We sell packing machines from a catalogue to warehouses and small factories. Many of their loads are too large, too odd or too few for a turntable, so we want a self-propelled stretch wrapper that drives round a standing pallet.

1. Volume is 300 a year. We want to sell at about €9,000, so parts and labour must stay under €4,500.
2. It must find its own way round the load, with no marks or rails on the floor. Loads run from 600 x 600 mm up to 2,400 mm long.
3. The film must catch the pallet, whose top is 144 mm above the floor, and reach at least 2.1 m.
4. Customers' reels are 500 mm wide on a 76 mm core and weigh up to 20 kg. The film must be stretched to at least three times its length.
5. Wrapping speed is at least 70 m/min on concrete floors with up to 2% fall.
6. It runs on 24 V for 7 hours per charge and recharges overnight from a 230 V socket.
7. One person steers it by hand between loads, with no more than 150 N at the handle.
8. If it touches a person at full speed, it must stop before anything rigid reaches them. The film unit must not crush a foot, nor fall if its drive fails.
9. Steered straight, with a full reel, it is at most 2.0 m long, 1.5 m wide and 3.0 m high. Mass is at most 500 kg.
10. We are a sheet-metal and machining shop. Our press brake is 1,250 mm long, and there is no money for moulds or dies.

## Design

**1. One motor, and rear wheels free to differ**

I size the drive for the 500 kg limit. Rolling at an assumed 3% takes 147 N and a 2% fall takes 98 N, together 245 N. A bought transaxle rated at 18 N m per wheel gives 36 / 0.125 = 288 N on 250 mm wheels. At 102 rpm they run 80 m/min, which the control holds to 70.

The front steers 60 degrees on a 732 mm wheelbase, so the middle of the rear axle turns on 732 / tan 60° = 423 mm. The rear wheels stand 335 mm to each side and run on radii of 88 and 758 mm. A solid axle would scrub. Two motors would need matched control and cost more. I take one 500 W brushed motor with a differential.

**2. The load itself steers**

A scanner with a steering motor would follow any outline, but it eats into the €4,500. Instead a pneumatic feeler wheel runs along the load, 700 mm to the right of the kingpin and 262 mm ahead of it. A spring pulls the steering to the right: about 630 N on a 79 mm arm gives 50 N m. That presses the feeler on the load with 50 / 0.262 = 190 N. At a corner the load falls away and the spring swings the front wheels toward right lock.

The kingpin runs in two 30205 taper roller bearings. At right lock a 31.75 mm pin lands on a 40 x 40 mm polyurethane buffer. A proximity switch above that pin counts the corners.

**3. Lowering the handle takes the spring out**

Left acting, the spring would pull about 50 N sideways at the lowered grips all the way across a warehouse. Unhooking it by hand means handling 630 N. So its moving end rides on a bronze shoe in a slot of the yoke plate. The tiller's 95 mm lever swings 70 degrees and pushes the shoe back 85 mm through a link. Straight ahead, the spring's arm then falls from 79 to 24 mm and its torque to about 8 N m. An 800 N gas spring raises the tiller again, unless the steering is held far to the left, and a switch allows wrapping only with it upright.

**4. A fixed mast from a short press brake**

A telescopic mast would store lower, but a fixed one ends at 2.65 m with its beacon, inside the 3.0 m limit, and has fewer guides. An extruded column needs a die. I fold the mast from 1.9 mm sheet as left and right shells; 2.66 mm would add 11 kg. In a corner at 50 m/min the raised carriage pulls sideways with 106 x 0.833² / 0.423 = 174 N. By my estimate that bends the shells alone by about 0.1 mm at 2 m and twists them, slot and all, by less than 0.2 degrees. Each is made in two lengths of about 1,100 mm, because the brake takes 1,250. Two steel channels, 76.2 x 38.1 x 6.35 mm, run unbroken for 2,194 mm past the welded joint and guide the carriage.

**5. A lift that must neither drop nor crush**

Carriage and full reel come to an estimated 106 kg, or 1,040 N. The worm drive is rated at 2,100 N at 83 mm/s. A strap winch is cheaper, but if the carriage lands on something the strap goes slack, and the carriage drops when that thing is pulled away. A closed 08B chain holds it both ways. A spring brake holds it without power, and an inertia-reel arrester catches it if the chain parts.

The weight hangs about 200 mm behind the rails, and the chain lifts 86 mm ahead of them: 1,040 x 0.286 / 0.365 = 815 N per axle, or 410 N on each acetal roller. With uneven film pull I allow 500 N. A hinged plate under the whole carriage opens a safety switch when it meets a foot.

**6. Stretch the film before it meets the load**

Stretching against a reel brake alone would put the whole stretching force on the load. Two driven rollers do it on the carriage. Gears of 63, 25 and 18 teeth give 63 / 18 = 3.5 times, and the middle gear keeps both rollers turning the same way. The motor's 136 rpm x 12/17 x 3.5 is 336 rpm, which on 76.2 mm rollers is 80 m/min, 10 more than the robot's top speed. A sprung dancer trims the motor. The rollers have pressed-in hubs and shafts, so no weld pulls them out of true.

Twenty kilograms of film on a 76 mm core is just under 250 mm across. The spindle stands clear of the carriage for that size.

**7. Batteries as counterweight**

The carriage hangs behind the rear axle. Two 12 V, 110 Ah lead-acid batteries sit 511 mm ahead of it, low under the hood, and balance it: 66 x 0.511 = 34 kg m against 106 x 0.232 = 25 kg m. Lithium would save mass that I need there, and costs more. They hold 24 x 110 = 2,640 Wh, of which 80% is usable: 2,112 Wh, an average of 302 W over 7 hours.

**8. One stop circuit, and cables that turn and climb**

Stop button, bumper, crush plate and film door each open both channels of a safety relay, which drops the main contactor. The tiller, its position switch and the bumper are wired through the hollow kingpin. The carriage's two cables run in an energy chain inside the mast.

**Making 300 a year without dies**

- Chassis, yoke, trolley and carriage plates: laser-cut S235, with bearing seats and tracks milled.
- Hood, cabinets, control box and covers: laser-cut DC01, rolled or folded where they aren't flat.
- Rails, tiller and feeler arm: stock sections, sawn or bent.
- Pins, shafts and journals: turned, mostly from bright bar.
- Gears: 42CrMo4, hobbed and hardened, with ground bores.
- Guide rollers, pads and reel cones: turned acetal.
- Bought: transaxle, lift and stretch drives, wheels, bearings, chains, gas spring, arrester, batteries and switchgear.

**Assembly and service**

1. Weld and coat the chassis. Fit the steering buffer, then the transaxle with shims that take up the weld scatter.
2. Build the steering unit and pass its kingpin up through the boss. Hook in the spring and fit the feeler.
3. Build the mast with drive, energy chain, trolley and cap. Close the chain through the front hatches and bolt the mast down.
4. Build the carriage on the bench and bolt it to the trolley.
5. Fit cabinets, control box, batteries and hood, then the tiller with its gas spring.

The lift chain is tensioned from the mast cap by two bolts. The stretch motor slides in slots to take up its chain.

**Check against the brief**

- Cost under €4,500: not costed; parts and labour must be priced before release. The brushed motor, lead-acid batteries and spring steering serve it.
- Following loads of 600 x 600 to 2,400 mm: to be tested. At both ends of that range the corner switch has under half a degree of margin and is trimmed by its depth. Its drift with heat is to be worked out against that; if larger, an angle sensor must replace it.
- Film to 2.1 m: met, about 2.34 m at the upper limit switch.
- Film on the pallet: to be tested. The reel's lower edge comes down to 120 to 130 mm, but stretched film narrows. If its lower edge rises by more than 14 mm, the spindle must sit lower.
- Reels: met for 500 mm width, 76 mm core and 20 kg, whose 125 mm radius has 138 mm to the carriage cover. Reels of 280 or 300 mm diameter don't fit.
- Stretch of three times: met, 3.5. The roller sleeves are bonded on and not ground, so their run-out needs watching.
- 70 m/min: missed with the carriage above 1 m, where the control holds it to 50 m/min because it could tip at full lock. Only that limit prevents it. Lower down the control holds it to 70 m/min, because 80 would pull sideways (80 / 50)² = 2.6 times as hard as 50. At 70 it is still (70 / 50)² = 1.96 times, so it may tip there too. It needs an outrigger castor on the left: the same margin takes 1.96 times the tipping arm, to be worked out within 1.5 m of width. On a 2% fall the film's pull has to come out of the 43 N between 288 and 245 N, which is to be tested.
- 24 V: met. Seven hours: to be tested against the 302 W average. Level rolling at 70 m/min alone takes 147 x 1.17 = 172 W at the wheels; losses, stretching and lift are to be worked out on top.
- Overnight charging: met, 110 Ah / 15 A = 7.3 hours plus topping up.
- 150 N at the handle: to be tested. I estimate 135 N at right lock.
- Stopping on contact at full speed: missed. The hoop has about 215 mm before the tiller's lever. Even the motor's peak of 90 N m gives only 720 N, or 1.44 m/s² at 500 kg, and needs 0.47 m from 70 m/min. The hoop must be 200 mm longer, which the 2.0 m allow, and of a gauge to be worked out, because a longer one sways more in corners and its switches open after 1.5 mm. The outrigger needs one like it because it stands out past the hoop, and the left lock must be shortened, or the steered hoop swings into it. The feeler stands out too, and a leg beside the load meets it first, with no switch: its arm must fold back as far as the hoop gives and open the safety relay, to be worked out at right lock, where the chassis is close. The brake must be stronger: 70 m/min over 415 mm takes 1.17² / 0.83 = 1.6 m/s² plus the delay, to be worked out against tipping forward and the grip of the lighter rear wheel in a corner, since the differential lets the brake hold neither wheel harder than that. Outrigger, hoops, feeler and brake hold up release of the model that follows, which has none of these changes yet.
- No crushed foot: to be tested. The plate gives least beside its hinge, where the carriage's stopping distance is to be worked out. No fall: met by brake and arrester, which is rated for 140 kg against 106 kg.
- Size: met as drawn, 1.76 x 1.32 x 2.65 m against 2.0 x 1.5 x 3.0 m. The longer hoop makes it 1.96 m long. The reel sets the width on the left, so the outrigger and its hoop can stand out 0.18 m past it, or 0.27 m past the chassis; whether they fit is to be worked out.
- Mass: missed. A sum over the pieces comes to about 478 kg and a full reel adds 20, which leaves 2 kg for cables, paint, outrigger, hoops, folding feeler and brake. With mast shells of 2.66 mm it would already be 9 kg over. The carriage plates must give up what those add beyond the 2 kg, which is to be worked out; in the model they aren't lightened yet. The first machine is weighed.

One more point is open: if the steering is let go from far left, the pin uses up the buffer and also reaches the end of its slot. A larger buffer, and a slot to suit its stroke, must be worked out before release.

design.py (build123d, millimetres) builds the pieces and their assembly, and ends with product, the parts list, where each made piece names the folder of its shop programs. Its other words: bodies: what moves as one, the first standing still; joins: how the copies of a body hold; joints: a tree, each at 0 in the pose drawn; stops: copies that meet at the end of a range; loops: pins that close a linkage; couples: gears, screws, belts and cables; followers: pushed along until they touch; rolls: how it runs on the floor; springs: their two ends; cables: drawn only; order: each copy with the way it comes from, and how far; show: about six seconds of the product at work; along: threaded on before the wire is fixed; carries: the load of its use; yearly: how many are made in a year; spec: the ratings, loads, sizes and flows of such a product; drives: what moves each axis; tools: tool points with their payload. Part 1 of 6:

FILE: design.py
"""Self-propelled pallet stretch wrapper. Origin on the floor under the rear axle, nose to -x, control panel to -y."""

import math
from functools import cache

from build123d import *


# Sheet and plate gauges
GA16, GA14, GA12, GA10 = 1.52, 1.9, 2.66, 3.42
PL5, PL6, PL8, PL10, PL13 = 4.76, 6.35, 7.94, 9.53, 12.7

# ISO metric screws: pitch, clearance hole, and head sizes (across, high, key)
PITCH = {3: 0.5, 4: 0.7, 5: 0.8, 6: 1.0, 8: 1.25, 10: 1.5, 12: 1.75}
CLEAR = {3: 3.4, 4: 4.5, 5: 5.5, 6: 6.6, 8: 9.0, 10: 11.0}
CAP_HEAD = {3: (5.5, 3, 2.5), 4: (7, 4, 3), 5: (8.5, 5, 4), 6: (10, 6, 5), 8: (13, 8, 6), 10: (16, 10, 8)}
BUTTON_HEAD = {4: (7.6, 2.2, 2.5), 5: (9.5, 2.75, 3), 6: (10.5, 3.3, 4), 8: (14, 4.4, 5), 10: (17.5, 5.5, 6)}
SUNK_HEAD = 2.24
LEAD_IN = 0.5
TIGHT, SNUG = 0.015, 0.01  # interference of a ball bearing in its housing (N7) and on its shaft (k5)
CLINCH = {3: (4.2, 6.3, 1.5), 4: (5.4, 7.9, 2), 5: (6.4, 8.7, 2)}  # clinch nuts: hole, across, high

# Chassis
HALF_WIDTH = 360
NOSE_CENTRE, SKIRT_FRONT = -485, -500
TAIL = 114
DECK_TOP = 275
DECK_UNDER = DECK_TOP - PL10
LOWER_UNDER = 205
LOWER_TOP = LOWER_UNDER + PL8
SKIRT_FOOT = 15
INSIDE = HALF_WIDTH - PL8
ARCH_CENTRE, ARCH_R = (-5, 113), 144
POCKET_FRONT, POCKET_REAR = -339, -187
BAND_ANGLE = 60
BULKHEAD_X = -375
AXLE_FLANGE_Y, AXLE_SHIM, AXLE_WALL_FOOT = 285, GA14, 70  # the shims are picked to fill the gap as welded
AXLE_WALL_Y, AXLE_FLANGE = AXLE_FLANGE_Y + AXLE_SHIM, (100, 68)
AXLE_PILOT = 45
AXLE_BOLTS = [(x, z) for x in (-38, 38) for z in (-22, 22)]
MOTOR_HOLE, MOTOR_HOLE_D = (-95, 235), 24
TAB_LENGTH, TAB_WIDTH, TAB_HOLE = 26, 22, 15

# Wheels
REAR_D, REAR_RIM, FRONT_D, FRONT_RIM, TREAD = 250, 180, 200, 140, 50
REAR_Y = HALF_WIDTH - TREAD / 2
REAR_HUB = 42
WHEEL_BORE = 20
SPOKES, SPOKE_ANGLE = 5, 10
FRONT_Y = 115

# Steering unit: its own x runs ahead from the kingpin, its y to the left
KINGPIN_X, LOCK = -732, 60
BOSS_FOOT, BOSS_TOP, BOSS_D, BOSS_NECK, BOSS_BORE = 192, 320, 66, 62, 28
BOSS_WAIST, WAIST_HEIGHT = 42, 46  # the steering spring passes here at full left lock
TAPER_SEAT = 14
KINGPIN_BORE, KINGPIN_SPIGOT, KINGPIN_SEAT, KINGPIN_TOP = 14, 30, 25.02, 336
CHEEK_Y, CHEEK_TAIL = 40, -180
YOKE_UNDER = 156
YOKE_TOP = YOKE_UNDER + PL13
YOKE_REAR, YOKE_LEFT, YOKE_RIGHT = -140, 56, -87
AXLE_BAR = 25.4
STOP_PIN, STOP_PIN_D, STOP_PIN_LENGTH, STOP_LOBE, STOP_SLOT = (-104, 67), 31.75, 91, 24, 36
LOCK_BUFFER_D, LOCK_BUFFER_HEIGHT, STOP_OVERRUN = 40, 40, 6  # the spring throws the pin on a buffer at right lock; the slot runs on for its stroke
CORNER_ANGLE, CORNER_GAP, CORNER_LENGTH = 41, 2, 45  # the switch that counts corners looks down on the pin
GUARD_R, GUARD_ARC, GUARD_END, GUARD_FOOT, GUARD_TOP, GUARD_FRONT = 335, 58, 92, 10, 112, -112
GUARD_WING = [(GUARD_FRONT, 150), (-31, 267)]
GUARD_BOLTS = [(-150, -20), (-150, 20)]
FLARE = 6
HOOP_FOOT, HOOP_HEIGHT, HOOP_LAP, HOOP_SIDE = 18, 90, 80, 225
HOOP_FLANK, HOOP_NOSE = (680, 44), (205, 52)
HOOP_SCREWS = [(s, z) for s in (22, 60) for z in (40, 86)]
BUMPER_REACH, BUMPER_GAP = 141, 2.5  # the hoop bows 3 mm here under 100 N on its nose

# Taper roller bearing 30205
TAPER_BORE = 25  # bore
TAPER_OD = 52  # outside diameter
TAPER_T = 16.25  # width in all, back to back
TAPER_B = 15  # width of the inner ring
TAPER_CW = 13  # width of the outer ring
TAPER_RI = 1  # inner ring: corner radius at the back, smallest
TAPER_RO = 1.0  # outer ring: corner radius at the back, smallest
TAPER_ROLLER = 6.3  # roller diameter, middle
TAPER_N = 16  # rollers
TAPER_ANGLE = 13.856  # outer raceway from the axis
TAPER_LEAN = 11.921  # roller axis from the shaft's axis
TAPER_APEX = -82.886  # height where the cones meet
TAPER_S = 93.196  # from there to the roller's middle

# Tiller
PIVOT_X, PIVOT_Z, PIVOT_D = 330, 120, 12
STEM_DEPTH, STEM_WIDTH, STEM_WALL, STEM_R = 31.75, 76.2, 2, 3
STEM_FOOT, KNEE, CRANK_ANGLE, CRANK_LENGTH = -20, 480, 48, 575
GRIP_D, GRIP_WALL, GRIP_BEND = 15.875, 1.5, 30
GRIP_REACH, GRIP_DROP, GRIP_SLANT, GRIP_DOWN = 168, 122, 18, 14
TILLER_SWING, LEVER_R, LEVER_Y, LEVER_ROOT, LEVER_HORN, LEVER_EYE = 70, 95, -34, 18, 50, 13
LEVER_DROOP = 29  # the lever points this far below level, so that its swing pushes the slide 85 back
TILLER_STOP_D, TILLER_STOP_REACH = 19.05, 28
SLEEVE_D, SLEEVE_LENGTH, STEM_PORT_Z, STEM_PORT_D = 19.05, 77.6, 21, 13
TILLER_BUTTONS = (-17, 17)

# Spring slide
SLIDE_X, SLIDE_Y, SLIDE_REAR, SLIDE_FRONT = 40, -68, -30, 36
SLOT_WIDTH, SLIDE_BAR, SHOE_FLANGE, SHOE_WIDTH, SLIDE_PLAY = 16, 25.4, 6, 35, 0.15
TRACK_CUT, TRACK_EDGE, TRACK_RUNOUT, TRACK_CORNER = 0.5, -50, 12, 9.525  # both faces of the plate are milled where the slide runs
TRACK_UNDER, TRACK_TOP = YOKE_UNDER + TRACK_CUT, YOKE_TOP - TRACK_CUT
SLIDE_SCREW_X, SLIDE_PIN_X, LINK_Y = -19, 24, -63
SLIDE_PIN_Z = TRACK_UNDER - SLIDE_PLAY - SLIDE_BAR / 2
SLIDE_OVERRUN = 1.5  # the tiller meets its stops before the shoe meets the ends of its slot
SPRING_Z, SPRING_ANCHOR, ANCHOR_D, POST_D, POST_NECK = 238, (-368, 328), 12.7, 22.225, 17
STEERING_SPRING = dict(wire=6, outer=48, active_coils=42, free_length=330)  # 50 N m straight ahead, 31 at 30 degrees, 11 at right lock

# Gas spring and position switch of the tiller
STRUT_PIN, STRUT_PIN_D, STRUT_Y, STRUT_EYE = (112, 74), 15.875, LINK_Y - 16.8, 8
STRUT_TUBE, STRUT_TUBE_LENGTH, STRUT_ROD = 18, 155, 8
LINK_SPACER_D, LINK_SPACER_BORE = 17.462, 12.1
SPACER_Y = LINK_Y - PL10 - 0.4
TILLER_SWITCH, TILLER_SWITCH_GAP, SWITCH_LUG_X = (24, 141), 2, 290

# Feeler
FEELER_X, FEELER_Y, FEELER_ROOT = 262, -700, 50
FEELER_TUBE, FEELER_WALL, FEELER_BEND, FEELER_ANGLE = 31.75, 3.175, 100, 35
FEELER_FIRST, FEELER_SLOPE = 350, 110
FEELER_SCREWS, FEELER_BUSH_D = (28, -18, -64), 15.875
FEELER_BLOCK, FEELER_BLOCK_HEIGHT, FEELER_BAR = 44.45, 56, 22.225
FEELER_D, FEELER_WIDTH, FEELER_RIM, FEELER_HUB, FEELER_Z, FEELER_AXLE = 330, 127, 160, 76, 165, 170  # 13 x 5.00-6

# Hood and cabinets
SLOPE, SEAM_X, SEAM_Z, SEAM_GAP = 10, -331, 655, 4
VALLEY_Y, VALLEY_Z = 165, 605
HOOD_REAR = SEAM_X - SEAM_GAP
HOOD_TAB_X = -385
PULL_X, PULL_Z, PULL_LENGTH, PULL_HEIGHT, PULL_SCREWS = -425, 490, 120, 40, 104
CABINET_PEAK, CABINET_REAR, DOOR_REAR, DOOR_FOOT = 59, 106, 113, 278
CABINET_SCREWS, CABINET_SCREW_Y = (-290, -110, 60), 186
WALL_FACE, DOOR_FACE = VALLEY_Y + GA12, HALF_WIDTH - GA12
VALLEY_SCREWS = (-295, -210)
HINGE_D, HINGE_HALF, HINGE_LIP, HINGE_HEIGHTS = 10, 25, 1, (345, 600)
DOOR_SWINGS = (169, 209)
HINGE_X, HINGE_Y = CABINET_REAR + HINGE_D / 2 + HINGE_LIP, DOOR_FACE - HINGE_D / 2 - HINGE_LIP
LATCH_X, LATCH_Z, LATCH_WIDTH, LATCH_HEIGHT, LATCH_SPINDLE, LATCH_SCREWS = -282, 480, 35, 132, 36, 118
CABLE_PORTS, PORT_Z, PORT_D = (-290, -240, -190), 335, 40

# Electrics
BATTERY_LENGTH, BATTERY_WIDTH, BATTERY_HEIGHT, BATTERY_X = 330, 173, 215, -511
BATTERY_PLAY, BATTERY_POLE = 3, 125  # the blocks are sold within 2 mm, and swell
BATTERY_Y = (BATTERY_WIDTH + BATTERY_PLAY) / 2
TIE_ROD_Y, TIE_ROD_LENGTH = 192, 250
CHARGER_AT, CHARGER_SIZE = (-470, 262), (190, 90, 65)
RAIL_AT, RAIL_LENGTH, PLC_X, TERMINALS_X = (-140, 590), 320, -215, -60
SAFETY_X, SAFETY_SIZE = -136, (22.5, 99, 110)
DRIVE_SIZE, LIFT_DRIVE_AT, STRETCH_DRIVE_AT = (120, 90, 45), (-245, 455), (-95, 455)
BOARD_AT, BOARD_SIZE, BOARD_HOLE_INSET, STANDOFF = (38, 475), (100, 70), 5, 10
BOARD_TERMINALS, BOARD_TERMINAL_Y = (-30, -18, -6, 6, 18, 30), -27
CONTROLLER_SIZE, CONTROLLER_AT = (145, 96, 46), (-70, 470)
CONTACTOR_SIZE, CONTACTOR_AT = (50, 60, 56), (-90, 610)
FUSE_SIZE, FUSE_AT, FEED_FUSE_AT = (80, 32, 44), (-255, 480), (-235, 610)
RELEASE_AT = (240, 340)
FOOT_EAR, FOOT_PLATE = 14, 3
ISOLATOR_AT, ISOLATOR_HOLE, ISOLATOR_SCREWS, INLET_AT, INLET_SCREWS, EARTH_AT = (280, 570), 25, 52, (280, 420), 40, (50, 390)
SMALL_FUSE_SIZE, CONTROL_FUSE_AT, CHARGE_FUSE_AT = (40, 26, 24), (30, 640), (-420, 196)

# Mast
MAST_FRONT, MAST_REAR, MAST_HALF, MAST_CHAMFER, MAST_TOP, MAST_SLOT = -150, 100, 130, 25, 2490, 38
FOOT_TOP, CAP_UNDER = DECK_TOP + PL13, MAST_TOP - PL8
MAST_JOINT = 1388  # the shells are folded in two lengths and welded here
FOOT_FRONT, FOOT_REAR, FOOT_HALF = -195, 108, 160
MAST_BOLTS = [(x, y) for x in (-172, -40, 85) for y in (-146, 146)]
MAST_OPENING = (-110, 470)
RAIL_X, RAIL_WIDTH, RAIL_LEG, RAIL_WALL = 32, 76.2, 38.1, 6.35
RAIL_SCREW_X, RAIL_SCREWS = 47, (480, 1001, 1907, 2447)
CAP_SCREWS = (-85, -20)
RAIL_TOP_SCREWS, RAIL_TOP_Y = (28, 67), MAST_HALF - GA14 - RAIL_WALL / 2
HATCH_HEIGHTS, HATCH_OPENING, HATCH_COVER = (770, 2310), (140, 260), (204, 300)  # in the front, at the chain's anchor and at its idler
HATCH_SCREWS = [(y, z) for y in (-92, 92) for z in (-115, 115)]
SLOT_GUARD, SLOT_GUARD_LEG, SLOT_GUARD_WALL = 38.1, 28.575, 3.175  # leaves two 19 mm slots, 150 from the chain
WINDOW_AT, WINDOW_FRAME, WINDOW_OPENING, WINDOW_SCREWS, PANE = (-28, 2194), (117, 96), (67, 73), 88, 3
BEACON_AT, BEACON_D, BEACON_TIERS = (-97, -70), 60, (62, 52, 44)

# Control box
BOX_AT, BOX_WIDTH, BOX_HEIGHT, BOX_DEPTH = (-25, 1442), 244, 420, 90
BOX_SCREWS = [(x, z) for x in (-78, 0) for z in (-170, 170)]
BOX_PORT, BOX_PORT_D, BOX_JUNCTION = (-5, -110), 25, (-22, 10)
SCREEN_Z, SCREEN_BEZEL, SCREEN_CUTOUT, SCREEN_GLASS = 101, (210, 148), (192, 138), (152, 85)
SCREEN_SCREWS = [(x, z) for x in (-101, 101) for z in (-55, 55)]
COLUMN, ROWS, STOP_Z = 45, (-21, -82, -133), -171
PANEL_HOLE, GAUGE_HOLE, KEY_RING_R = 22.3, 46, 21

# Lift
CHAIN_08B = dict(pitch=12.7, roller=8.51, inner=7.75, outer=11.3, plate=11.8, tooth=7.2)
CHAIN_06B = dict(pitch=9.525, roller=6.35, inner=5.72, outer=11, plate=8.2, tooth=5.3)
LIFT_X, LIFT_Z, LIFT_TEETH, LIFT_LINKS = -85, FOOT_TOP + PL10 + 60, 15, 330
IDLER_Z = LIFT_Z + (LIFT_LINKS - LIFT_TEETH) / 2 * CHAIN_08B["pitch"]
GEARBOX_Y = -60
GEARBOX_SCREWS = [(LIFT_X + x, GEARBOX_Y + y) for x in (-40, 40) for y in (-35, 35)]  # the feet of a size 050 worm box
GEARBOX_FOOT, LIFT_MOTOR_END, LIFT_MOTOR_RISE = 8, -252, 50
MOTOR_PLATE, MOTOR_PLATE_SCREWS = (-192, -22, -122, 45), [(-181, -112), (-181, 33), (-35, 33)]
HANGER_LEG, HANGER_FLANGE, HANGER_LENGTH, HANGER_Y, HANGER_RISE = 101.6, 50.8, 64, 20, 80
TENSION_SCREWS = (-19, 19)
TROLLEY_AXLES, TROLLEY_CHEEK_Y, TROLLEY_FOOT, TROLLEY_HEAD = (335, 700), 25, 305, 650
GUIDE_D, GUIDE_WIDTH, GUIDE_Y, PAD, PAD_PLAY = 62.5, 20, 99, 4, 1
TROLLEY_HALF = MAST_HALF - GA14 - RAIL_WALL - PAD - PAD_PLAY
LIFT_RUN = LIFT_X + CHAIN_08B["pitch"] / 2 / math.sin(math.pi / LIFT_TEETH)
LINK_PLATE, LINK_REACH, LINK_HEIGHT, LINK_HOLE = 1.5, 13.1, 20.3, 4.3  # ISO 606 straight attachment M2 of an 08B chain, 11.43 between its plates
ANCHOR_X, ANCHOR_Z, ANCHOR_LINKS = LIFT_RUN + LINK_REACH, 440, (-CHAIN_08B["pitch"], CHAIN_08B["pitch"])
ANCHOR_BOLTS = [ANCHOR_Z + z + s * CHAIN_08B["pitch"] / 2 for z in ANCHOR_LINKS for s in (-1, 1)]
ANCHOR_EDGE, ANCHOR_STEP, ANCHOR_HALF, ANCHOR_TONGUE = LIFT_RUN + 7, LIFT_RUN + 23, 28, 11.35
ARRESTER_AT, ARRESTER_D, ARRESTER_WIDTH, ARRESTER_SCREWS, ARRESTER_EYE = (-55, -45, 2415), 110, 40, (-8, 42), (-14, 560)
BUFFER_Y, BUFFER_D, BUFFER_HEIGHT = 62, 30, 30
LIFT_LOW = FOOT_TOP + BUFFER_HEIGHT + AXLE_BAR / 2 - TROLLEY_AXLES[0]
LIFT_HIGH = CAP_UNDER - BUFFER_HEIGHT - AXLE_BAR / 2 - TROLLEY_AXLES[1]
LIMIT_Y, LIMIT_HEIGHTS, LIMIT_TILT, CAM_X, CAM_HEIGHT, CAM_RAMP = 135, (400, 520), 14, 91, 20, 30
CAM_BASE = MAST_HALF + MAST_REAR - MAST_CHAMFER - CAM_X  # both cams stand on the right rear chamfer
CARRIER_HIGH, CARRIER_WIDE, CARRIER_R, CARRIER_Y = 28, 38, 63, 63  # energy chain
CARRIER_FIXED, CARRIER_BEND, CARRIER_MOVING = 1560, 560, 620  # heights of its ends and of its bend's centre
CARRIER_FRONT = MAST_FRONT + GA14 + CARRIER_HIGH / 2
CARRIER_REAR, CARRIER_SCREWS, CARRIER_LAP, CARRIER_BRACKET = CARRIER_FRONT + 2 * CARRIER_R, (-10, 10), 20, 3
LUG_X = CARRIER_REAR + CARRIER_HIGH / 2 + 0.5 + CARRIER_BRACKET
SWITCH_BODY, SWITCH_HOLES, SWITCH_LEVER, SWITCH_ROLLER = 27, (-55, -22), 26, 18
LIMIT_PRESSED = math.degrees(math.asin((CAM_BASE + CAM_HEIGHT + SWITCH_ROLLER / 2 - LIMIT_Y) / SWITCH_LEVER))  # with the tilt, 32 degrees of travel; the switch trips at 20

# Film carriage
CARRIAGE_FRONT, CARRIAGE_REAR, CARRIAGE_LEFT, CARRIAGE_RIGHT = 142, 318, -190, 203
BACK_FACE = CARRIAGE_FRONT + PL8
BASE_UNDER, HEAD_UNDER, COVER_TOP = 80, 662, 755
COVER_X, COVER_Y = (CARRIAGE_FRONT + CARRIAGE_REAR - 0.5) / 2, (CARRIAGE_LEFT + CARRIAGE_RIGHT) / 2
BASE_TOP, HEAD_TOP = BASE_UNDER + PL13, HEAD_UNDER + PL13
SPAN = HEAD_UNDER - BASE_TOP
CARRIAGE_BOLTS = [(y, z) for y in (-143, 143) for z in (325, 630)]
CARRIAGE_DOWELS = [(-100, 630), (100, 630)]
EDGE_SCREWS, BACK_LIP = (-160, -20, 120), 5
COVER_SCREWS = (-70, 110)
POST_BAR = 19.05
POST_AT = (BACK_FACE + POST_BAR / 2, CARRIAGE_LEFT + POST_BAR / 2)
MODULE, SLOW_TEETH, IDLE_TEETH, FAST_TEETH, GEAR_WIDTH, BACKLASH = 2, 63, 25, 18, 16, 0.16
SLOW_AT = (250, -38)
IDLE_AT = (SLOW_AT[0], SLOW_AT[1] + MODULE * (SLOW_TEETH + IDLE_TEETH) / 2)
FAST_AT = (SLOW_AT[0], IDLE_AT[1] + MODULE * (IDLE_TEETH + FAST_TEETH) / 2)
STRETCH_D, CORE_D, CORE_WALL, CORE_LENGTH, CORE_FOOT, STRETCH_BAR = 76.2, 63.5, 3.175, 525, 115, 22.225
DISC_INSET, DISC_LENGTH, DISC_D, DISC_BORE, DISC_PRESS = 3, 40, 57.6, 20, 0.05  # turned hubs are pressed into each core, and the shafts into them
JOURNAL_SHOULDER = 20.5
DISC_HEIGHTS = (CORE_FOOT + DISC_INSET, CORE_FOOT + CORE_LENGTH - DISC_INSET - DISC_LENGTH)
JOURNAL_FOOT, BEARING_FLOAT = BASE_TOP - 10, 1  # the lower bearings locate; the upper ones float in their seats
SLOW_END, FAST_END, SLOW_HUB, SLOW_HUB_D = 17, 15, 32, 36
GEAR_KEYS = {SLOW_HUB: 28, GEAR_WIDTH: 12}  # length of the key for each length of hub
STUD_FOOT, STUD_SPIGOT, STUD_SEAT, IDLE_SHOULDER, IDLE_SEAT = 28, 17, 4, 3, 32 - TIGHT
CHAIN_Z, SPROCKET_LENGTH, MOTOR_TEETH, ROLLER_TEETH, STRETCH_LINKS = 690, 25, 12, 17, 34
SPROCKET_FOOT = CHAIN_Z - CHAIN_06B["tooth"] / 2
GEAR_Z = SPROCKET_FOOT + SPROCKET_LENGTH
GEAR_BEARING_Z = GEAR_Z + GEAR_WIDTH - IDLE_SHOULDER - 10
MOTOR_ANGLE, MOTOR_D, MOTOR_LENGTH, MOTOR_PILOT, MOTOR_PCD = 130.5, 76, 165, 40, 60
MOTOR_TAKE_UP, MOTOR_SLOT = (-1, 4), 5.556  # the motor slides along y in slots, to set the chain's slack
ENTRY_AT, DOOR_IDLERS = (221, -171), [(220, -93), (250, 26)]  # they lay the film 157 degrees round the slow roller
IDLER_D, IDLER_WALL, IDLER_LENGTH, IDLER_BAR = 38.1, 4, 530, 14.287
IDLER_FOOT = BASE_TOP + (SPAN - IDLER_LENGTH) / 2
SHAFT_INSET, SPACER_D = 0.9, 15.875
SHAFT_FOOT, SHAFT_TOP = IDLER_FOOT + SHAFT_INSET, IDLER_FOOT + IDLER_LENGTH - SHAFT_INSET
ARM_GAP, END_FLOAT = 1.1, 1.2  # gate and dancer rest on their lower bushes
ARM_LOW, ARM_HIGH = BASE_TOP + ARM_GAP, HEAD_UNDER - ARM_GAP - END_FLOAT - PL6
GATE_X, GATE_EDGE, GATE_HINGE, GATE_POST, GATE_SWING, GATE_STOP = 313, 243, (297, 183), 15.875, 80, (30, 255)
STILE_AT = (GATE_X - GA14 - 1 - FEELER_TUBE / 2, 25)
BOLT_AT, BOLT_Z, BOLT_THROW = (GATE_X - GA14 - 10, -165), 550, 9
BOLT_D, BOLT_REACH, BOLT_SENSED = 10, 5.5, 2  # the gate's switch looks down on the bolt's tip
STRIKE_WIDTH, STRIKE_RUN, STRIKE_ANGLE = 14.287, 11, 30  # the ramp that pushes the bolt down as the gate shuts
DANCER_AT, DANCER_ROLLERS, DANCER_SWING = (207, 185), [(-27, -22), (27, 22)], 30
CAM_Z, CAM_STOP, CAM_LEVER, SENSOR_ANGLE, DOG_ANGLE, DOG_FLOOR = 683, (36, -50), (62, -30), -125, 30, 2.8
DANCER_ANCHOR, DANCER_SPRING_Z, PILLAR_D, PILLAR_NECK = (300, 47), 708.5, 14.287, 9
DANCER_SPRING = dict(wire=2, outer=14, active_coils=36, free_length=96)
CRUSH_SENSOR, PHOTOCELL_AT, JUNCTION_AT = (50, 160), (295, 722), (194, 77)
CRUSH_DROP, CRUSH_HINGES, CRUSH_INSET, CRUSH_GAP = 20, (-160, 150), 3, BUTTON_HEAD[4][1]
CRUSH_EDGE, FINGER_WIDTH, FINGER_STOP, FINGER_SCREW = GATE_X - CRUSH_INSET, 60, (30, 160), (50, 115)
HINGE_REACH = HINGE_D / 2 + HINGE_LIP
CRUSH_AXIS = (CARRIAGE_FRONT + PL8 / 2, BASE_UNDER - CRUSH_DROP + GA12 + HINGE_REACH)
CRUSH_SWING = math.degrees(math.asin((BASE_UNDER - CRUSH_AXIS[1]) / math.hypot(CRUSH_EDGE - CRUSH_AXIS[0], HINGE_REACH)) + math.atan2(HINGE_REACH, CRUSH_EDGE - CRUSH_AXIS[0]))
WIRE_HOLE, WIRE_HOLE_D, JUNCTION_SIZE = (163, 103), 16, (56, 26, 24)
CABLE_Y, CABLE_SLOT, CABLE_SLOT_TOP = 28.5, 10, 745  # the cables enter the cover one above the other, in a slot too narrow for a finger
REEL_AT, REEL_POST_D, REEL_SEAT, REEL_LOBE = (262, -330), 19.05, 5, 40
REEL_DISC_SCREWS, REEL_TOE = (-28, 28), (218, 270, 322)
CONE_D, CONE_FLANGE, FRICTION = 73, 86, 3  # takes a 76 mm film core
CONE_SEAT, CONE_RIBS, RIB_D, RIB_ANGLE, RIB_FLANK = 75.5, 3, 76.6, 12, 9.525  # the core drops on the flange, and the ribs drive it
LOW_CONE_HEIGHT, LOW_CONE_FLANGE, LOW_CONE_FLOOR, HIGH_CONE_FOOT, HIGH_CONE_HEIGHT, HIGH_CONE_HUB = 70, 22, 38, 405, 78, 62
BRAKE_SPRING, BRAKE_SPRING_FITTED = dict(wire=3, outer=30, active_coils=3.5, free_length=38), 26  # 29 to 40 N on the film

UP = (Align.CENTER, Align.CENTER, Align.MIN)
DOWN = (Align.CENTER, Align.CENTER, Align.MAX)
CUT = Mode.SUBTRACT
PX, NX, PY, NY, PZ, NZ = (1, 0, 0), (-1, 0, 0), (0, 1, 0), (0, -1, 0), (0, 0, 1), (0, 0, -1)


# ---------------------------------------------------------------- sketching aids

def sin(angle):
    return math.sin(math.radians(angle))


def cos(angle):
    return math.cos(math.radians(angle))


def tan(angle):
    return math.tan(math.radians(angle))


def polar(r, angle, centre=(0, 0)):
    return (centre[0] + r * cos(angle), centre[1] + r * sin(angle))


def bearing_to(a, b):
    return math.degrees(math.atan2(b[1] - a[1], b[0] - a[0]))


def at(origin, z=PZ, x=None):
    """The place whose own z points along z and whose own x along x."""
    return Location(Plane(origin=origin, z_dir=z, x_dir=x or (PY if abs(z[0]) > 0.99 else PX)))


def roof(x):
    """Height of the sloping top of hood and cabinets."""
    return SEAM_Z + (x - SEAM_X) * tan(SLOPE)


def outline(*corners, mode=Mode.ADD):
    """A polygon in the open sketch."""
    turn = sum(a[0] * b[1] - a[1] * b[0] for a, b in zip(corners, corners[1:] + corners[:1]))
    return Polygon(*(corners if turn > 0 else corners[::-1]), align=None, mode=mode)


def window(x0, x1, y0, y1, r=0, mode=Mode.ADD):
    """A rectangle in the open sketch."""
    with Locations(((x0 + x1) / 2, (y0 + y1) / 2)):
        if r:
            RectangleRounded(abs(x1 - x0), abs(y1 - y0), r, mode=mode)
        else:
            Rectangle(abs(x1 - x0), abs(y1 - y0), mode=mode)


def holes(d, *centres):
    """Round holes in the open sketch."""
    with Locations(*centres):
        Circle(d / 2, mode=CUT)


def web(a, ra, b, rb):
    """Two circles and their common tangents, in the open sketch."""
    along, lean = bearing_to(a, b), math.degrees(math.acos((ra - rb) / math.dist(a, b)))
    outline(polar(ra, along + lean, a), polar(ra, along - lean, a), polar(rb, along - lean, b), polar(rb, along + lean, b))
    for centre, r in ((a, ra), (b, rb)):
        with Locations(centre):
            Circle(r)


def stop_slot(centre, r, start, end, pin, width):
    """An arc slot in the open sketch, whose ends a pin meets at the two angles."""
    short = 2 * math.degrees(math.asin((width - pin) / 4 / r))
    SlotArc(Edge.make_three_point_arc(*(polar(r, a, centre) for a in (start + short, (start + end) / 2, end - short))), width, mode=CUT)


def block(x0, x1, y0, y1, z0, z1, mode=Mode.ADD):
    """A box in the open part."""
    with Locations(((x0 + x1) / 2, (y0 + y1) / 2, (z0 + z1) / 2)):
        Box(abs(x1 - x0), abs(y1 - y0), abs(z1 - z0), mode=mode)


def boss(start, way, d, length, mode=Mode.ADD):
    """A cylinder in the open part."""
    with Locations(at(start, way)):
        Cylinder(d / 2, length, align=UP, mode=mode)


def bore(start, way, d, depth):
    boss(start, way, d, depth, CUT)


def tapped(start, way, d, depth):
    """A blind thread, drilled three pitches deeper."""
    bore(start, way, d, depth)
    bore(start, way, round(d - PITCH[d] + 0.01, 1), depth + 3 * PITCH[d])


def countersunk(start, way, d, depth):
    """A clearance hole for an ISO 10642 screw."""
    bore(start, way, CLEAR[d], depth)
    with Locations(at(start, way)):
        Cone(SUNK_HEAD * d / 2, CLEAR[d] / 2, (SUNK_HEAD * d - CLEAR[d]) / 2, align=UP, mode=CUT)


def keyseat(z, d, width, length, depth):
    """A DIN 6885 keyseat centred at z on the +x side of an upright shaft."""
    with BuildSketch(Plane(origin=(d / 2 - depth, 0, z), x_dir=PZ, z_dir=PX)) as seat:
        SlotOverall(length, width)
    extrude(seat.sketch, amount=depth + 1, dir=PX, mode=CUT)


def turned(*corners, mode=Mode.ADD):
    """Revolves a half section, given as (diameter, z), about z in the open part."""
    with BuildSketch(Plane.XZ) as half:
        outline(*((d / 2, z) for d, z in corners))
    revolve(half.sketch, Axis.Z, mode=mode)


def walk(start, heading, steps):
    """Points and headings along a path of straights (length) and bends (radius, degrees to the left)."""
    way = [(start, heading)]
    for step in steps:
        point, heading = way[-1]
        if isinstance(step, tuple):
            side = math.copysign(90, step[1])
            way.append((polar(step[0], heading + step[1] - side, polar(step[0], heading + side, point)), heading + step[1]))
        else:
            way.append((polar(step, heading, point), heading))
    return way


def strip(plane, t, start, heading, steps):
    """The section of a bent sheet whose metal lies to the left of the path."""
    way, sides = walk(start, heading, steps), []
    for off in (0, t):
        for step, (a, ha), (b, hb) in zip(steps, way, way[1:]):
            ends = polar(off, ha + 90, a), polar(off, hb + 90, b)
            if isinstance(step, tuple):
                mid, hm = walk(a, ha, [(step[0], step[1] / 2)])[1]
                sides.append(Edge.make_three_point_arc(ends[0], polar(off, hm + 90, mid), ends[1]))
            else:
                sides.append(Edge.make_line(*ends))
    section = Face(Wire(sides + [Edge.make_line(p, polar(t, h + 90, p)) for p, h in (way[0], way[-1])]))
    return plane * (section if section.normal_at().Z > 0 else -section)


def folded(plane, t, *corners):
    """The same from sharp corners; every bend has an inside radius of one thickness."""
    headings = [bearing_to(a, b) for a, b in zip(corners, corners[1:])]
    steps = [math.dist(*corners[:2])]
    for before, after, a, b in zip(headings, headings[1:], corners[1:], corners[2:]):
        angle = (after - before + 180) % 360 - 180
        r = 2 * t if angle > 0 else t
        setback = r * tan(abs(angle) / 2)
        steps[-1] -= setback
        steps += [(r, angle), math.dist(a, b) - setback]
    return strip(plane, t, corners[0], headings[0], steps)


def pan(length, width, height, t):
    """A folded tray on z = 0 in the open part; its walls close the corners to a hairline."""
    for plane, across, along in ((Plane.XZ, length / 2, width / 2), (Plane.YZ, width / 2, length / 2)):
        extrude(folded(plane, t, (-across, height), (-across, 0), (across, 0), (across, height)), amount=along - 2 * t, both=True)
    for s in (-1, 1):
        block(s * length / 2, s * (length / 2 - t), -width / 2 + 0.45, width / 2 - 0.45, 2 * t, height)
        block(-length / 2 + t + 0.45, length / 2 - t - 0.45, s * width / 2, s * (width / 2 - t), 2 * t, height)


def chain_centres(chain, teeth, links):
    """Pitch radii, the lean of the runs and the centre distance of a closed chain."""
    r1, r2 = (chain["pitch"] / 2 / sin(180 / n) for n in teeth)
    centres = links * chain["pitch"] / 2
    for _ in range(20):
        lean = math.degrees(math.asin((r1 - r2) / centres))
        centres = (links - teeth[0] * (0.5 + lean / 180) - teeth[1] * (0.5 - lean / 180)) * chain["pitch"] / 2 / cos(lean)
    return r1, r2, lean, centres


def chain_pins(chain, teeth, links):
    """The pins of that chain, clockwise from the top of its first sprocket."""
    r1, r2, lean, centres = chain_centres(chain, teeth, links)
    run, wrap = centres * cos(lean) / chain["pitch"], teeth[1] * (0.5 - lean / 180)
    pins = []
    for s in range(links):
        if s < run:
            pins.append(polar(s * chain["pitch"], -lean, polar(r1, 90 - lean)))
        elif s < run + wrap:
            pins.append(polar(r2, 90 - lean - (s - run) * 360 / teeth[1], (centres, 0)))
        elif s < 2 * run + wrap:
            pins.append(polar((s - run - wrap) * chain["pitch"], 180 + lean, polar(r2, lean - 90, (centres, 0))))
        else:
            pins.append(polar(r1, lean - 90 - (s - 2 * run - wrap) * 360 / teeth[0]))
    return pins, 90 - lean, 90 - lean - (math.ceil(run) - run) * 360 / teeth[1]


# Places that follow from the sizes
STEERING = Location((KINGPIN_X, 0, 0), (0, 0, 180 - LOCK))
STOP_R, STOP_ANGLE = math.hypot(*STOP_PIN), bearing_to((0, 0), STOP_PIN) - 180
CORNER_SENSOR, CORNER_Z = polar(STOP_R, STOP_ANGLE - CORNER_ANGLE, (KINGPIN_X, 0)), YOKE_TOP + STOP_PIN_LENGTH + CORNER_GAP
GUARD_STEPS = [(GUARD_R, GUARD_ARC), 14, (2 * GA10, 90 - FLARE - GUARD_ARC), GUARD_END]
GUARD_TIP = walk((-GUARD_R, 0), -90, GUARD_STEPS)[-1][0]
HOOP_START = polar(GA10, 90 - FLARE, polar(-HOOP_LAP, -FLARE, GUARD_TIP))
FEELER_STEPS = [FEELER_FIRST, (FEELER_BEND, FEELER_ANGLE), FEELER_SLOPE, (FEELER_BEND, -FEELER_ANGLE)]
FEELER_RUN, FEELER_RISE = walk((0, 0), 0, FEELER_STEPS)[-1][0]
FEELER_LAST = FEELER_ROOT - FEELER_Y - FEELER_BLOCK / 2 - FEELER_RUN
FEELER_CLAMP_Z = YOKE_TOP + FEELER_TUBE / 2 + FEELER_RISE
GRIP_SETBACKS = GRIP_BEND * tan(45 + GRIP_SLANT / 2), GRIP_BEND * tan(45 - GRIP_SLANT / 2)
GRIP_STEPS = [GRIP_REACH - STEM_WIDTH / 2 - GRIP_SETBACKS[0], (GRIP_BEND, 90 + GRIP_SLANT), GRIP_DROP / cos(GRIP_SLANT) - sum(GRIP_SETBACKS),
              (GRIP_BEND, 90 - GRIP_SLANT), GRIP_REACH - STEM_WIDTH / 2 - GRIP_DROP * tan(GRIP_SLANT) - GRIP_SETBACKS[1]]
SCOOP_X = SEAM_X - (SEAM_Z - VALLEY_Z) / tan(SLOPE)
MOTOR_AT = polar(chain_centres(CHAIN_06B, (ROLLER_TEETH, MOTOR_TEETH), STRETCH_LINKS)[3], MOTOR_ANGLE, SLOW_AT)
MOTOR_SCREWS = [polar(MOTOR_PCD / 2, 45 + 90 * k, MOTOR_AT) for k in range(4)]
FACE_SCREWS = [(sx * (BOX_WIDTH / 2 - GA16 - TAB_HOLE), sz * (BOX_HEIGHT / 2 - 16)) for sx in (-1, 1) for sz in (-1, 1)]
BOARD_HOLES = [(sx * (BOARD_SIZE[0] / 2 - BOARD_HOLE_INSET), sy * (BOARD_SIZE[1] / 2 - BOARD_HOLE_INSET)) for sx in (-1, 1) for sy in (-1, 1)]
SENSOR_BRACKET = Location((*polar(46, SENSOR_ANGLE, DANCER_AT), HEAD_TOP), (0, 0, SENSOR_ANGLE))
BRACKET_SCREWS = [(14, -13), (14, 13)]
LEVER_PIN = polar(LEVER_R, -LEVER_DROOP)
LEVER_TOE = polar(LEVER_EYE, -LEVER_DROOP - 90, LEVER_PIN)
LEVER_TAPER = bearing_to((STEM_DEPTH / 2, -LEVER_ROOT), LEVER_TOE)
TILLER_STOP = polar(TILLER_STOP_D / 2, LEVER_TAPER - 90, polar(TILLER_STOP_REACH, LEVER_TAPER, (STEM_DEPTH / 2, -LEVER_ROOT)))
PIN_RAISED, PIN_LOWERED = (polar(LEVER_R, -LEVER_DROOP - swing, (PIVOT_X, PIVOT_Z)) for swing in (0, TILLER_SWING))
LINK_RUN, LINK_RISE = PIN_RAISED[0] - SLIDE_X - SLIDE_PIN_X, PIN_RAISED[1] - SLIDE_PIN_Z
LINK_LENGTH = math.hypot(LINK_RUN, LINK_RISE)
SLIDE_TRAVEL = SLIDE_X + SLIDE_PIN_X - PIN_LOWERED[0] + math.sqrt(LINK_LENGTH ** 2 - (PIN_LOWERED[1] - SLIDE_PIN_Z) ** 2)
SLIDE_END = SLIDE_TRAVEL + SLIDE_OVERRUN
SLOT_REAR, SLOT_FRONT = SLIDE_X + SLIDE_REAR - SLIDE_END, SLIDE_X + SLIDE_FRONT + SLIDE_OVERRUN
STRUT_LENGTH = math.dist(STRUT_PIN, PIN_RAISED)
STRUT_TRAVEL = STRUT_LENGTH - math.dist(STRUT_PIN, PIN_LOWERED)
STEERING_POST = tuple((STEERING * Pos(SLIDE_X, SLIDE_Y, SPRING_Z)).position)
STEERING_SPRING_FITTED = math.dist(STEERING_POST[:2], SPRING_ANCHOR) - POST_D / 2 - ANCHOR_D / 2
DANCER_POST = polar(*CAM_LEVER, DANCER_AT)
DANCER_SPRING_FITTED = math.dist(DANCER_POST, DANCER_ANCHOR) - 2.5 - PILLAR_D / 2


def ears(size, centre=(0, 0)):
    """The two screws of a unit that is held by an ear at each end."""
    return [(centre[0] + s * (size[0] + FOOT_EAR) / 2, centre[1]) for s in (-1, 1)]


def shifted(centre, points):
    return [(centre[0] + x, centre[1] + y) for x, y in points]


# ---------------------------------------------------------------- chassis

def make_deck():
    with BuildPart() as deck:
        with BuildSketch():
            with Locations((NOSE_CENTRE, 0)):
                Circle(HALF_WIDTH)
            window(NOSE_CENTRE, TAIL, -HALF_WIDTH, HALF_WIDTH)
            holes(BOSS_NECK + 0.4, (KINGPIN_X, 0))
            holes(MOTOR_HOLE_D, MOTOR_HOLE)
            holes(12, CORNER_SENSOR)
            holes(10, *MAST_BOLTS)
            holes(8, (BATTERY_X, -TIE_ROD_Y), (BATTERY_X, TIE_ROD_Y))
            holes(6, *((x, s * CABINET_SCREW_Y) for x in CABINET_SCREWS for s in (-1, 1)))
            holes(4, *ears(CHARGER_SIZE, CHARGER_AT), *ears(SMALL_FUSE_SIZE, CHARGE_FUSE_AT))
        extrude(amount=PL10)
    return deck.part


def make_lower_deck():
    with BuildPart() as deck:
        with BuildSketch():
            with Locations((NOSE_CENTRE, 0)):
                Circle(HALF_WIDTH)
            window(SKIRT_FRONT, TAIL, -HALF_WIDTH - 1, HALF_WIDTH + 1, mode=CUT)
            window(SKIRT_FRONT, POCKET_REAR + PL6, -INSIDE, INSIDE)
            holes(190, (KINGPIN_X, 0))  # the spring post swings in here
            stop_slot((KINGPIN_X, 0), STOP_R, STOP_ANGLE - LOCK - STOP_OVERRUN, STOP_ANGLE + LOCK, STOP_PIN_D + 0.2, STOP_SLOT)
        extrude(amount=PL8)
    return deck.part


def make_skirt():
    with BuildPart() as skirt:
        with BuildSketch():
            window(SKIRT_FRONT, TAIL, SKIRT_FOOT, DECK_UNDER)
            holes(2 * ARCH_R, ARCH_CENTRE)
            window(0, TAIL + 1, 0, ARCH_CENTRE[1], mode=CUT)
            window(POCKET_FRONT, POCKET_REAR, LOWER_TOP, DECK_TOP, mode=CUT)  # lifting pocket
        extrude(amount=PL8)
    return skirt.part


def make_nose_band():
    with BuildPart() as band:
        start, heading = walk((-HALF_WIDTH, 0), 90, [(HALF_WIDTH, -BAND_ANGLE), 10])[-1]
        extrude(strip(Plane.XY, PL5, start, heading + 180, [10, (HALF_WIDTH, 2 * BAND_ANGLE), 10]), amount=DECK_UNDER - LOWER_TOP)
    return band.part


def make_pocket_wall():
    with BuildPart() as wall:
        with BuildSketch():
            window(-INSIDE, INSIDE, 0, DECK_UNDER - LOWER_TOP)
        extrude(amount=PL6)
    return wall.part


def make_bulkhead():
    with BuildPart() as wall:
        with BuildSketch():
            window(-INSIDE, INSIDE, SKIRT_FOOT, LOWER_UNDER)
        extrude(amount=PL8)
    return wall.part


def make_axle_wall():
    with BuildPart() as wall:
        with BuildSketch():
            front, step = BULKHEAD_X + PL8, POCKET_REAR + PL6
            outline((front, AXLE_WALL_FOOT), (TAIL - PL8, AXLE_WALL_FOOT), (TAIL - PL8, DECK_UNDER), (step, DECK_UNDER), (step, LOWER_UNDER), (front, LOWER_UNDER))
            with Locations((0, REAR_D / 2 - 50)):
                SlotCenterToCenter(100, AXLE_PILOT + 0.4, rotation=90, mode=CUT)  # the transaxle's pilot seats in its top
            holes(CLEAR[8], *shifted((0, REAR_D / 2), AXLE_BOLTS))
        extrude(amount=PL10)
    return wall.part


def make_axle_shim():
    """It slides up over the transaxle's pilot."""
    with BuildPart() as shim:
        with BuildSketch():
            RectangleRounded(*AXLE_FLANGE, 4)
            with Locations((0, 50)):
                SlotCenterToCenter(100, AXLE_PILOT + 1, rotation=90, mode=CUT)
            holes(CLEAR[8], *AXLE_BOLTS)
        extrude(amount=AXLE_SHIM)
    return shim.part


def make_tail_plate():
    with BuildPart() as plate:
        with BuildSketch():
            window(-AXLE_WALL_Y - PL10, AXLE_WALL_Y + PL10, AXLE_WALL_FOOT, DECK_UNDER)
        extrude(amount=PL8)
    return plate.part


def make_kingpin_boss():
    with BuildPart() as part:
        top, step, seat = BOSS_TOP - BOSS_FOOT, DECK_UNDER - BOSS_FOOT, TAPER_OD - 3 * TIGHT
        low, high = (SPRING_Z - BOSS_FOOT + s * WAIST_HEIGHT / 2 for s in (-1, 1))
        cup = [(BOSS_BORE, TAPER_SEAT + 1), (45, TAPER_SEAT + 1), (45, TAPER_SEAT), (seat, TAPER_SEAT), (seat, LEAD_IN), (seat + 1, 0)]
        turned(*cup, (BOSS_D, 0), (BOSS_D, low), (BOSS_WAIST, low), (BOSS_WAIST, high), (BOSS_D, high), (BOSS_D, step), (BOSS_NECK, step), (BOSS_NECK, top - 1), (BOSS_NECK - 2, top),
               *((d, top - z) for d, z in cup[::-1]))
    return part.part


def make_spring_anchor():
    with BuildPart() as pin:
        Cylinder(ANCHOR_D / 2, DECK_UNDER - LOWER_TOP, align=UP)
    return pin.part


def make_buffer_lug():
    """Welded between the decks; it takes the steering buffer's stud."""
    with BuildPart() as lug:
        with BuildSketch():
            Rectangle(DECK_UNDER - LOWER_TOP, LOCK_BUFFER_D)
            holes(8, (0, 0))
        extrude(amount=PL10)
    return lug.part


def make_tab():
    """A weld tab with an M5 thread; its root lies on x = 0."""
    with BuildPart() as tab:
        with BuildSketch() as flat:
            window(0, TAB_LENGTH, -TAB_WIDTH / 2, TAB_WIDTH / 2)
            fillet(flat.vertices().group_by(Axis.X)[-1], 5)
            holes(5, (TAB_HOLE, 0))
        extrude(amount=PL6)
    return tab.part


def make_battery_tray():
    with BuildPart() as tray:
        pan(BATTERY_LENGTH + 2 * BATTERY_PLAY + 2 * GA14, 2 * BATTERY_WIDTH + 3 * BATTERY_PLAY + 2 * GA14, 28, GA14)
    return tray.part


def make_battery_clamp():
    with BuildPart() as bar:
        extrude(folded(Plane.XZ, GA12, (-24, 20), (-24, 0), (24, 0), (24, 20)), amount=TIE_ROD_Y + 16, both=True)
        for s in (-1, 1):
            bore((0, s * TIE_ROD_Y, 0), PZ, CLEAR[8], GA12)
    return bar.part

# ---------------------------------------------------------------- steering unit

def make_yoke_plate():
    with BuildPart() as plate:
        with BuildSketch() as flat:
            window(YOKE_REAR, PIVOT_X - STEM_DEPTH / 2, YOKE_RIGHT, YOKE_LEFT)  # the front edge is the tiller's stop
            fillet(flat.vertices(), 8)
            web(STOP_PIN, STOP_LOBE, (STOP_PIN[0], 0), 30)
            holes(KINGPIN_SPIGOT + 0.3, (0, 0))
            holes(8, *((FEELER_X, y) for y in FEELER_SCREWS))
            with Locations(((SLOT_REAR + SLOT_FRONT) / 2, SLIDE_Y)):
                SlotOverall(SLOT_FRONT - SLOT_REAR, SLOT_WIDTH, mode=CUT)
        extrude(amount=PL13)
        with BuildSketch(Plane.XY, Plane.XY.offset(PL13 - TRACK_CUT)):
            window(SLOT_REAR - TRACK_RUNOUT, SLOT_FRONT + TRACK_RUNOUT, YOKE_RIGHT - 2 * TRACK_CORNER, TRACK_EDGE, TRACK_CORNER)
        extrude(amount=TRACK_CUT, mode=CUT)
    return plate.part


def make_yoke_cheek():
    with BuildPart() as cheek:
        with BuildSketch():
            nose, r = (PIVOT_X + 5, FRONT_D / 2), 42
            outline((CHEEK_TAIL, GUARD_TOP), (GUARD_FRONT + 6, GUARD_TOP), (-50, nose[1] - r), (nose[0], nose[1] - r), (nose[0], nose[1] + r),
                    (PIVOT_X - 38, YOKE_UNDER), (YOKE_REAR, YOKE_UNDER), (CHEEK_TAIL, GUARD_TOP + 20))
            with Locations(nose):
                Circle(r)
            holes(AXLE_BAR + 0.3, (0, FRONT_D / 2))
            holes(PIVOT_D + 0.3, (PIVOT_X, PIVOT_Z), STRUT_PIN)
        extrude(amount=PL10)
    return cheek.part


def make_yoke_tail():
    with BuildPart() as plate:
        with BuildSketch():
            window(CHEEK_TAIL, GUARD_FRONT - 8, -CHEEK_Y, CHEEK_Y)
            holes(10, *GUARD_BOLTS)
        extrude(amount=PL13)
    return plate.part


def make_kingpin():
    """Hollow for the tiller's cable; the top is threaded M25 x 1.5."""
    with BuildPart() as pin:
        shoulder, thread, top = (z - YOKE_UNDER for z in (BOSS_FOOT + TAPER_SEAT - TAPER_T, BOSS_TOP - TAPER_SEAT + TAPER_T, KINGPIN_TOP))
        turned((KINGPIN_BORE + 2, 0), (KINGPIN_SPIGOT - 1, 0), (KINGPIN_SPIGOT, LEAD_IN), (KINGPIN_SPIGOT, PL13), (37, PL13), (37, shoulder - 3), (31, shoulder), (KINGPIN_SEAT, shoulder),
               (KINGPIN_SEAT, thread - 3), (22.8, thread - 3), (22.8, thread), (TAPER_BORE, thread), (TAPER_BORE, top - 1), (TAPER_BORE - 2, top), (KINGPIN_BORE + 2, top), (KINGPIN_BORE, top - 1), (KINGPIN_BORE, 1))
    return pin.part


def circlip_groove(d, z, way=1):
    """Corners of the DIN 471 groove that begins at z on a shaft of diameter d."""
    floor, width = {12: (11.5, 1.1), 15: (14.3, 1.1), 17: (16.2, 1.1), 20: (19, 1.3)}[round(d)]
    return [(d, z), (floor, z), (floor, z + way * width), (d, z + way * width)]


def make_front_axle():
    with BuildPart() as axle:
        d, inner, outer = WHEEL_BORE - 0.05, FRONT_Y - TREAD / 2 - 0.2, FRONT_Y + TREAD / 2 + 0.2
        half = [(AXLE_BAR, inner), (d, inner), *circlip_groove(d, outer), (d, outer + 4), (d - 2, outer + 5), (0, outer + 5)]
        turned(*((x, -z) for x, z in half[::-1]), *half)
    return axle.part


def make_stop_pin():
    with BuildPart() as pin:
        Cylinder(STOP_PIN_D / 2, STOP_PIN_LENGTH, align=UP)
    return pin.part


def guard_path():
    return [*GUARD_STEPS[:0:-1], (GUARD_R, 2 * GUARD_ARC), *GUARD_STEPS[1:]]


def hoop_screw_places():
    """On the outer faces of the guard's two ends."""
    return [at((x, s * y, z), (-sin(FLARE), -s * cos(FLARE), 0), PZ) for s in (1, -1) for back, z in HOOP_SCREWS for x, y in [polar(-back, -FLARE, GUARD_TIP)]]


def make_guard_wall():
    with BuildPart() as wall:
        extrude(strip(Plane.XY.offset(GUARD_FOOT), GA10, (GUARD_TIP[0], -GUARD_TIP[1]), 180 + FLARE, guard_path()), amount=GUARD_TOP - GA10 - GUARD_FOOT)
        with Locations(*hoop_screw_places()):
            Cylinder(CLEAR[6] / 2, 12, mode=CUT)
    return wall.part


def make_guard_plate():
    with BuildPart() as plate:
        with BuildSketch():
            way = [p for p, _ in walk((-GUARD_R, 0), -90, GUARD_STEPS)]
            right = [way[1], way[2], way[3], way[4], *((x, -y) for x, y in GUARD_WING[::-1])]
            with BuildLine():
                Polyline(*right, *((x, -y) for x, y in right[::-1]))
                ThreePointArc(way[1], way[0], (way[1][0], -way[1][1]))
            make_face()
            holes(CLEAR[10], *GUARD_BOLTS)
        extrude(amount=GA10)
    return plate.part


def make_bumper_hoop():
    with BuildPart() as hoop:
        half = [HOOP_SIDE, HOOP_FLANK, 5, HOOP_NOSE]
        nose = -2 * walk(HOOP_START, -FLARE, half)[-1][0][1]
        extrude(strip(Plane.XY.offset(HOOP_FOOT), GA16, HOOP_START, -FLARE, [*half, nose, *half[::-1]]), amount=HOOP_HEIGHT)
        with Locations(*hoop_screw_places()):
            Cylinder(CLEAR[6] / 2, 16, mode=CUT)
    return hoop.part


def make_hoop_clamp():
    with BuildPart() as plate:
        with BuildSketch():
            first, last = HOOP_SCREWS[0], HOOP_SCREWS[-1]
            RectangleRounded(last[1] - first[1] + 24, last[0] - first[0] + 24, 4)
            with GridLocations(last[1] - first[1], last[0] - first[0], 2, 2):
                Circle(3, mode=CUT)
        extrude(amount=PL6)
    return plate.part


def make_bumper_arm():
    """Welded on the hoop's clamp; it holds a switch where the hoop is free to bow."""
    with BuildPart() as arm:
        with BuildSketch():
            window(-26, BUMPER_REACH + 18, -19, 19, 6)
            holes(12, (BUMPER_REACH, 0))
        extrude(amount=PL6)
    return arm.part


def stem_tube(length):
    with BuildSketch() as section:
        RectangleRounded(STEM_DEPTH, STEM_WIDTH, STEM_R)
        RectangleRounded(STEM_DEPTH - 2 * STEM_WALL, STEM_WIDTH - 2 * STEM_WALL, STEM_R - STEM_WALL, mode=CUT)
    extrude(section.sketch.moved(Pos(0, 0, STEM_FOOT)), amount=length - STEM_FOOT)


def make_tiller_stem():
    with BuildPart() as stem:
        stem_tube(KNEE + STEM_DEPTH)
        split(bisect_by=Plane(origin=(0, 0, KNEE), z_dir=(-sin(CRANK_ANGLE / 2), 0, cos(CRANK_ANGLE / 2))), keep=Keep.BOTTOM)
        bore((0, -STEM_WIDTH / 2, 0), PY, 19.05, STEM_WIDTH)
        bore((-STEM_DEPTH / 2, 0, STEM_PORT_Z), PX, STEM_PORT_D, STEM_WALL)  # cable way
    return stem.part


def make_tiller_crank():
    with BuildPart() as crank:
        stem_tube(CRANK_LENGTH)
        split(bisect_by=Plane(origin=(0, 0, 0), z_dir=(sin(CRANK_ANGLE / 2), 0, cos(CRANK_ANGLE / 2))), keep=Keep.TOP)
    return crank.part


def centre_line(steps):
    """The path of a bent tube, from the origin along +x, in the XY plane."""
    way = walk((0, 0), 0, steps)
    return Wire([Edge.make_three_point_arc(a, walk(a, h, [(step[0], step[1] / 2)])[1][0], b) if isinstance(step, tuple) else Edge.make_line(a, b)
                 for step, (a, h), (b, _) in zip(steps, way, way[1:])])


def make_tiller_grip():
    with BuildPart() as grip:
        with BuildSketch(Plane.YZ):
            Circle(GRIP_D / 2)
            Circle(GRIP_D / 2 - GRIP_WALL, mode=CUT)
        sweep(path=centre_line(GRIP_STEPS))
    return grip.part


def make_switch_plate():
    with BuildPart() as plate:
        with BuildSketch():
            RectangleRounded(STEM_DEPTH + 8, STEM_WIDTH + 10, 6)
            holes(12, *((0, y) for y in TILLER_BUTTONS))
        extrude(amount=PL6)
    return plate.part


def make_tiller_sleeve():
    with BuildPart() as sleeve:
        half = SLEEVE_LENGTH / 2
        turned((15, -half), (SLEEVE_D, -half), (SLEEVE_D, half), (15, half), (14, half - LEAD_IN), (14, LEAD_IN - half))
    return sleeve.part


def make_tiller_lever():
    with BuildPart() as lever:
        with BuildSketch():
            outline((STEM_DEPTH / 2, -LEVER_ROOT), LEVER_TOE, polar(LEVER_EYE, 40, LEVER_PIN), (STEM_DEPTH / 2, LEVER_HORN))
            with Locations(LEVER_PIN):
                Circle(LEVER_EYE)
            holes(12.3, LEVER_PIN)
        extrude(amount=PL10)
    return lever.part


def make_tiller_stop():
    """A tie between the cheeks, on which the lever lands when the tiller is down."""
    with BuildPart() as bar:
        Cylinder(TILLER_STOP_D / 2, 2 * CHEEK_Y)
    return bar.part
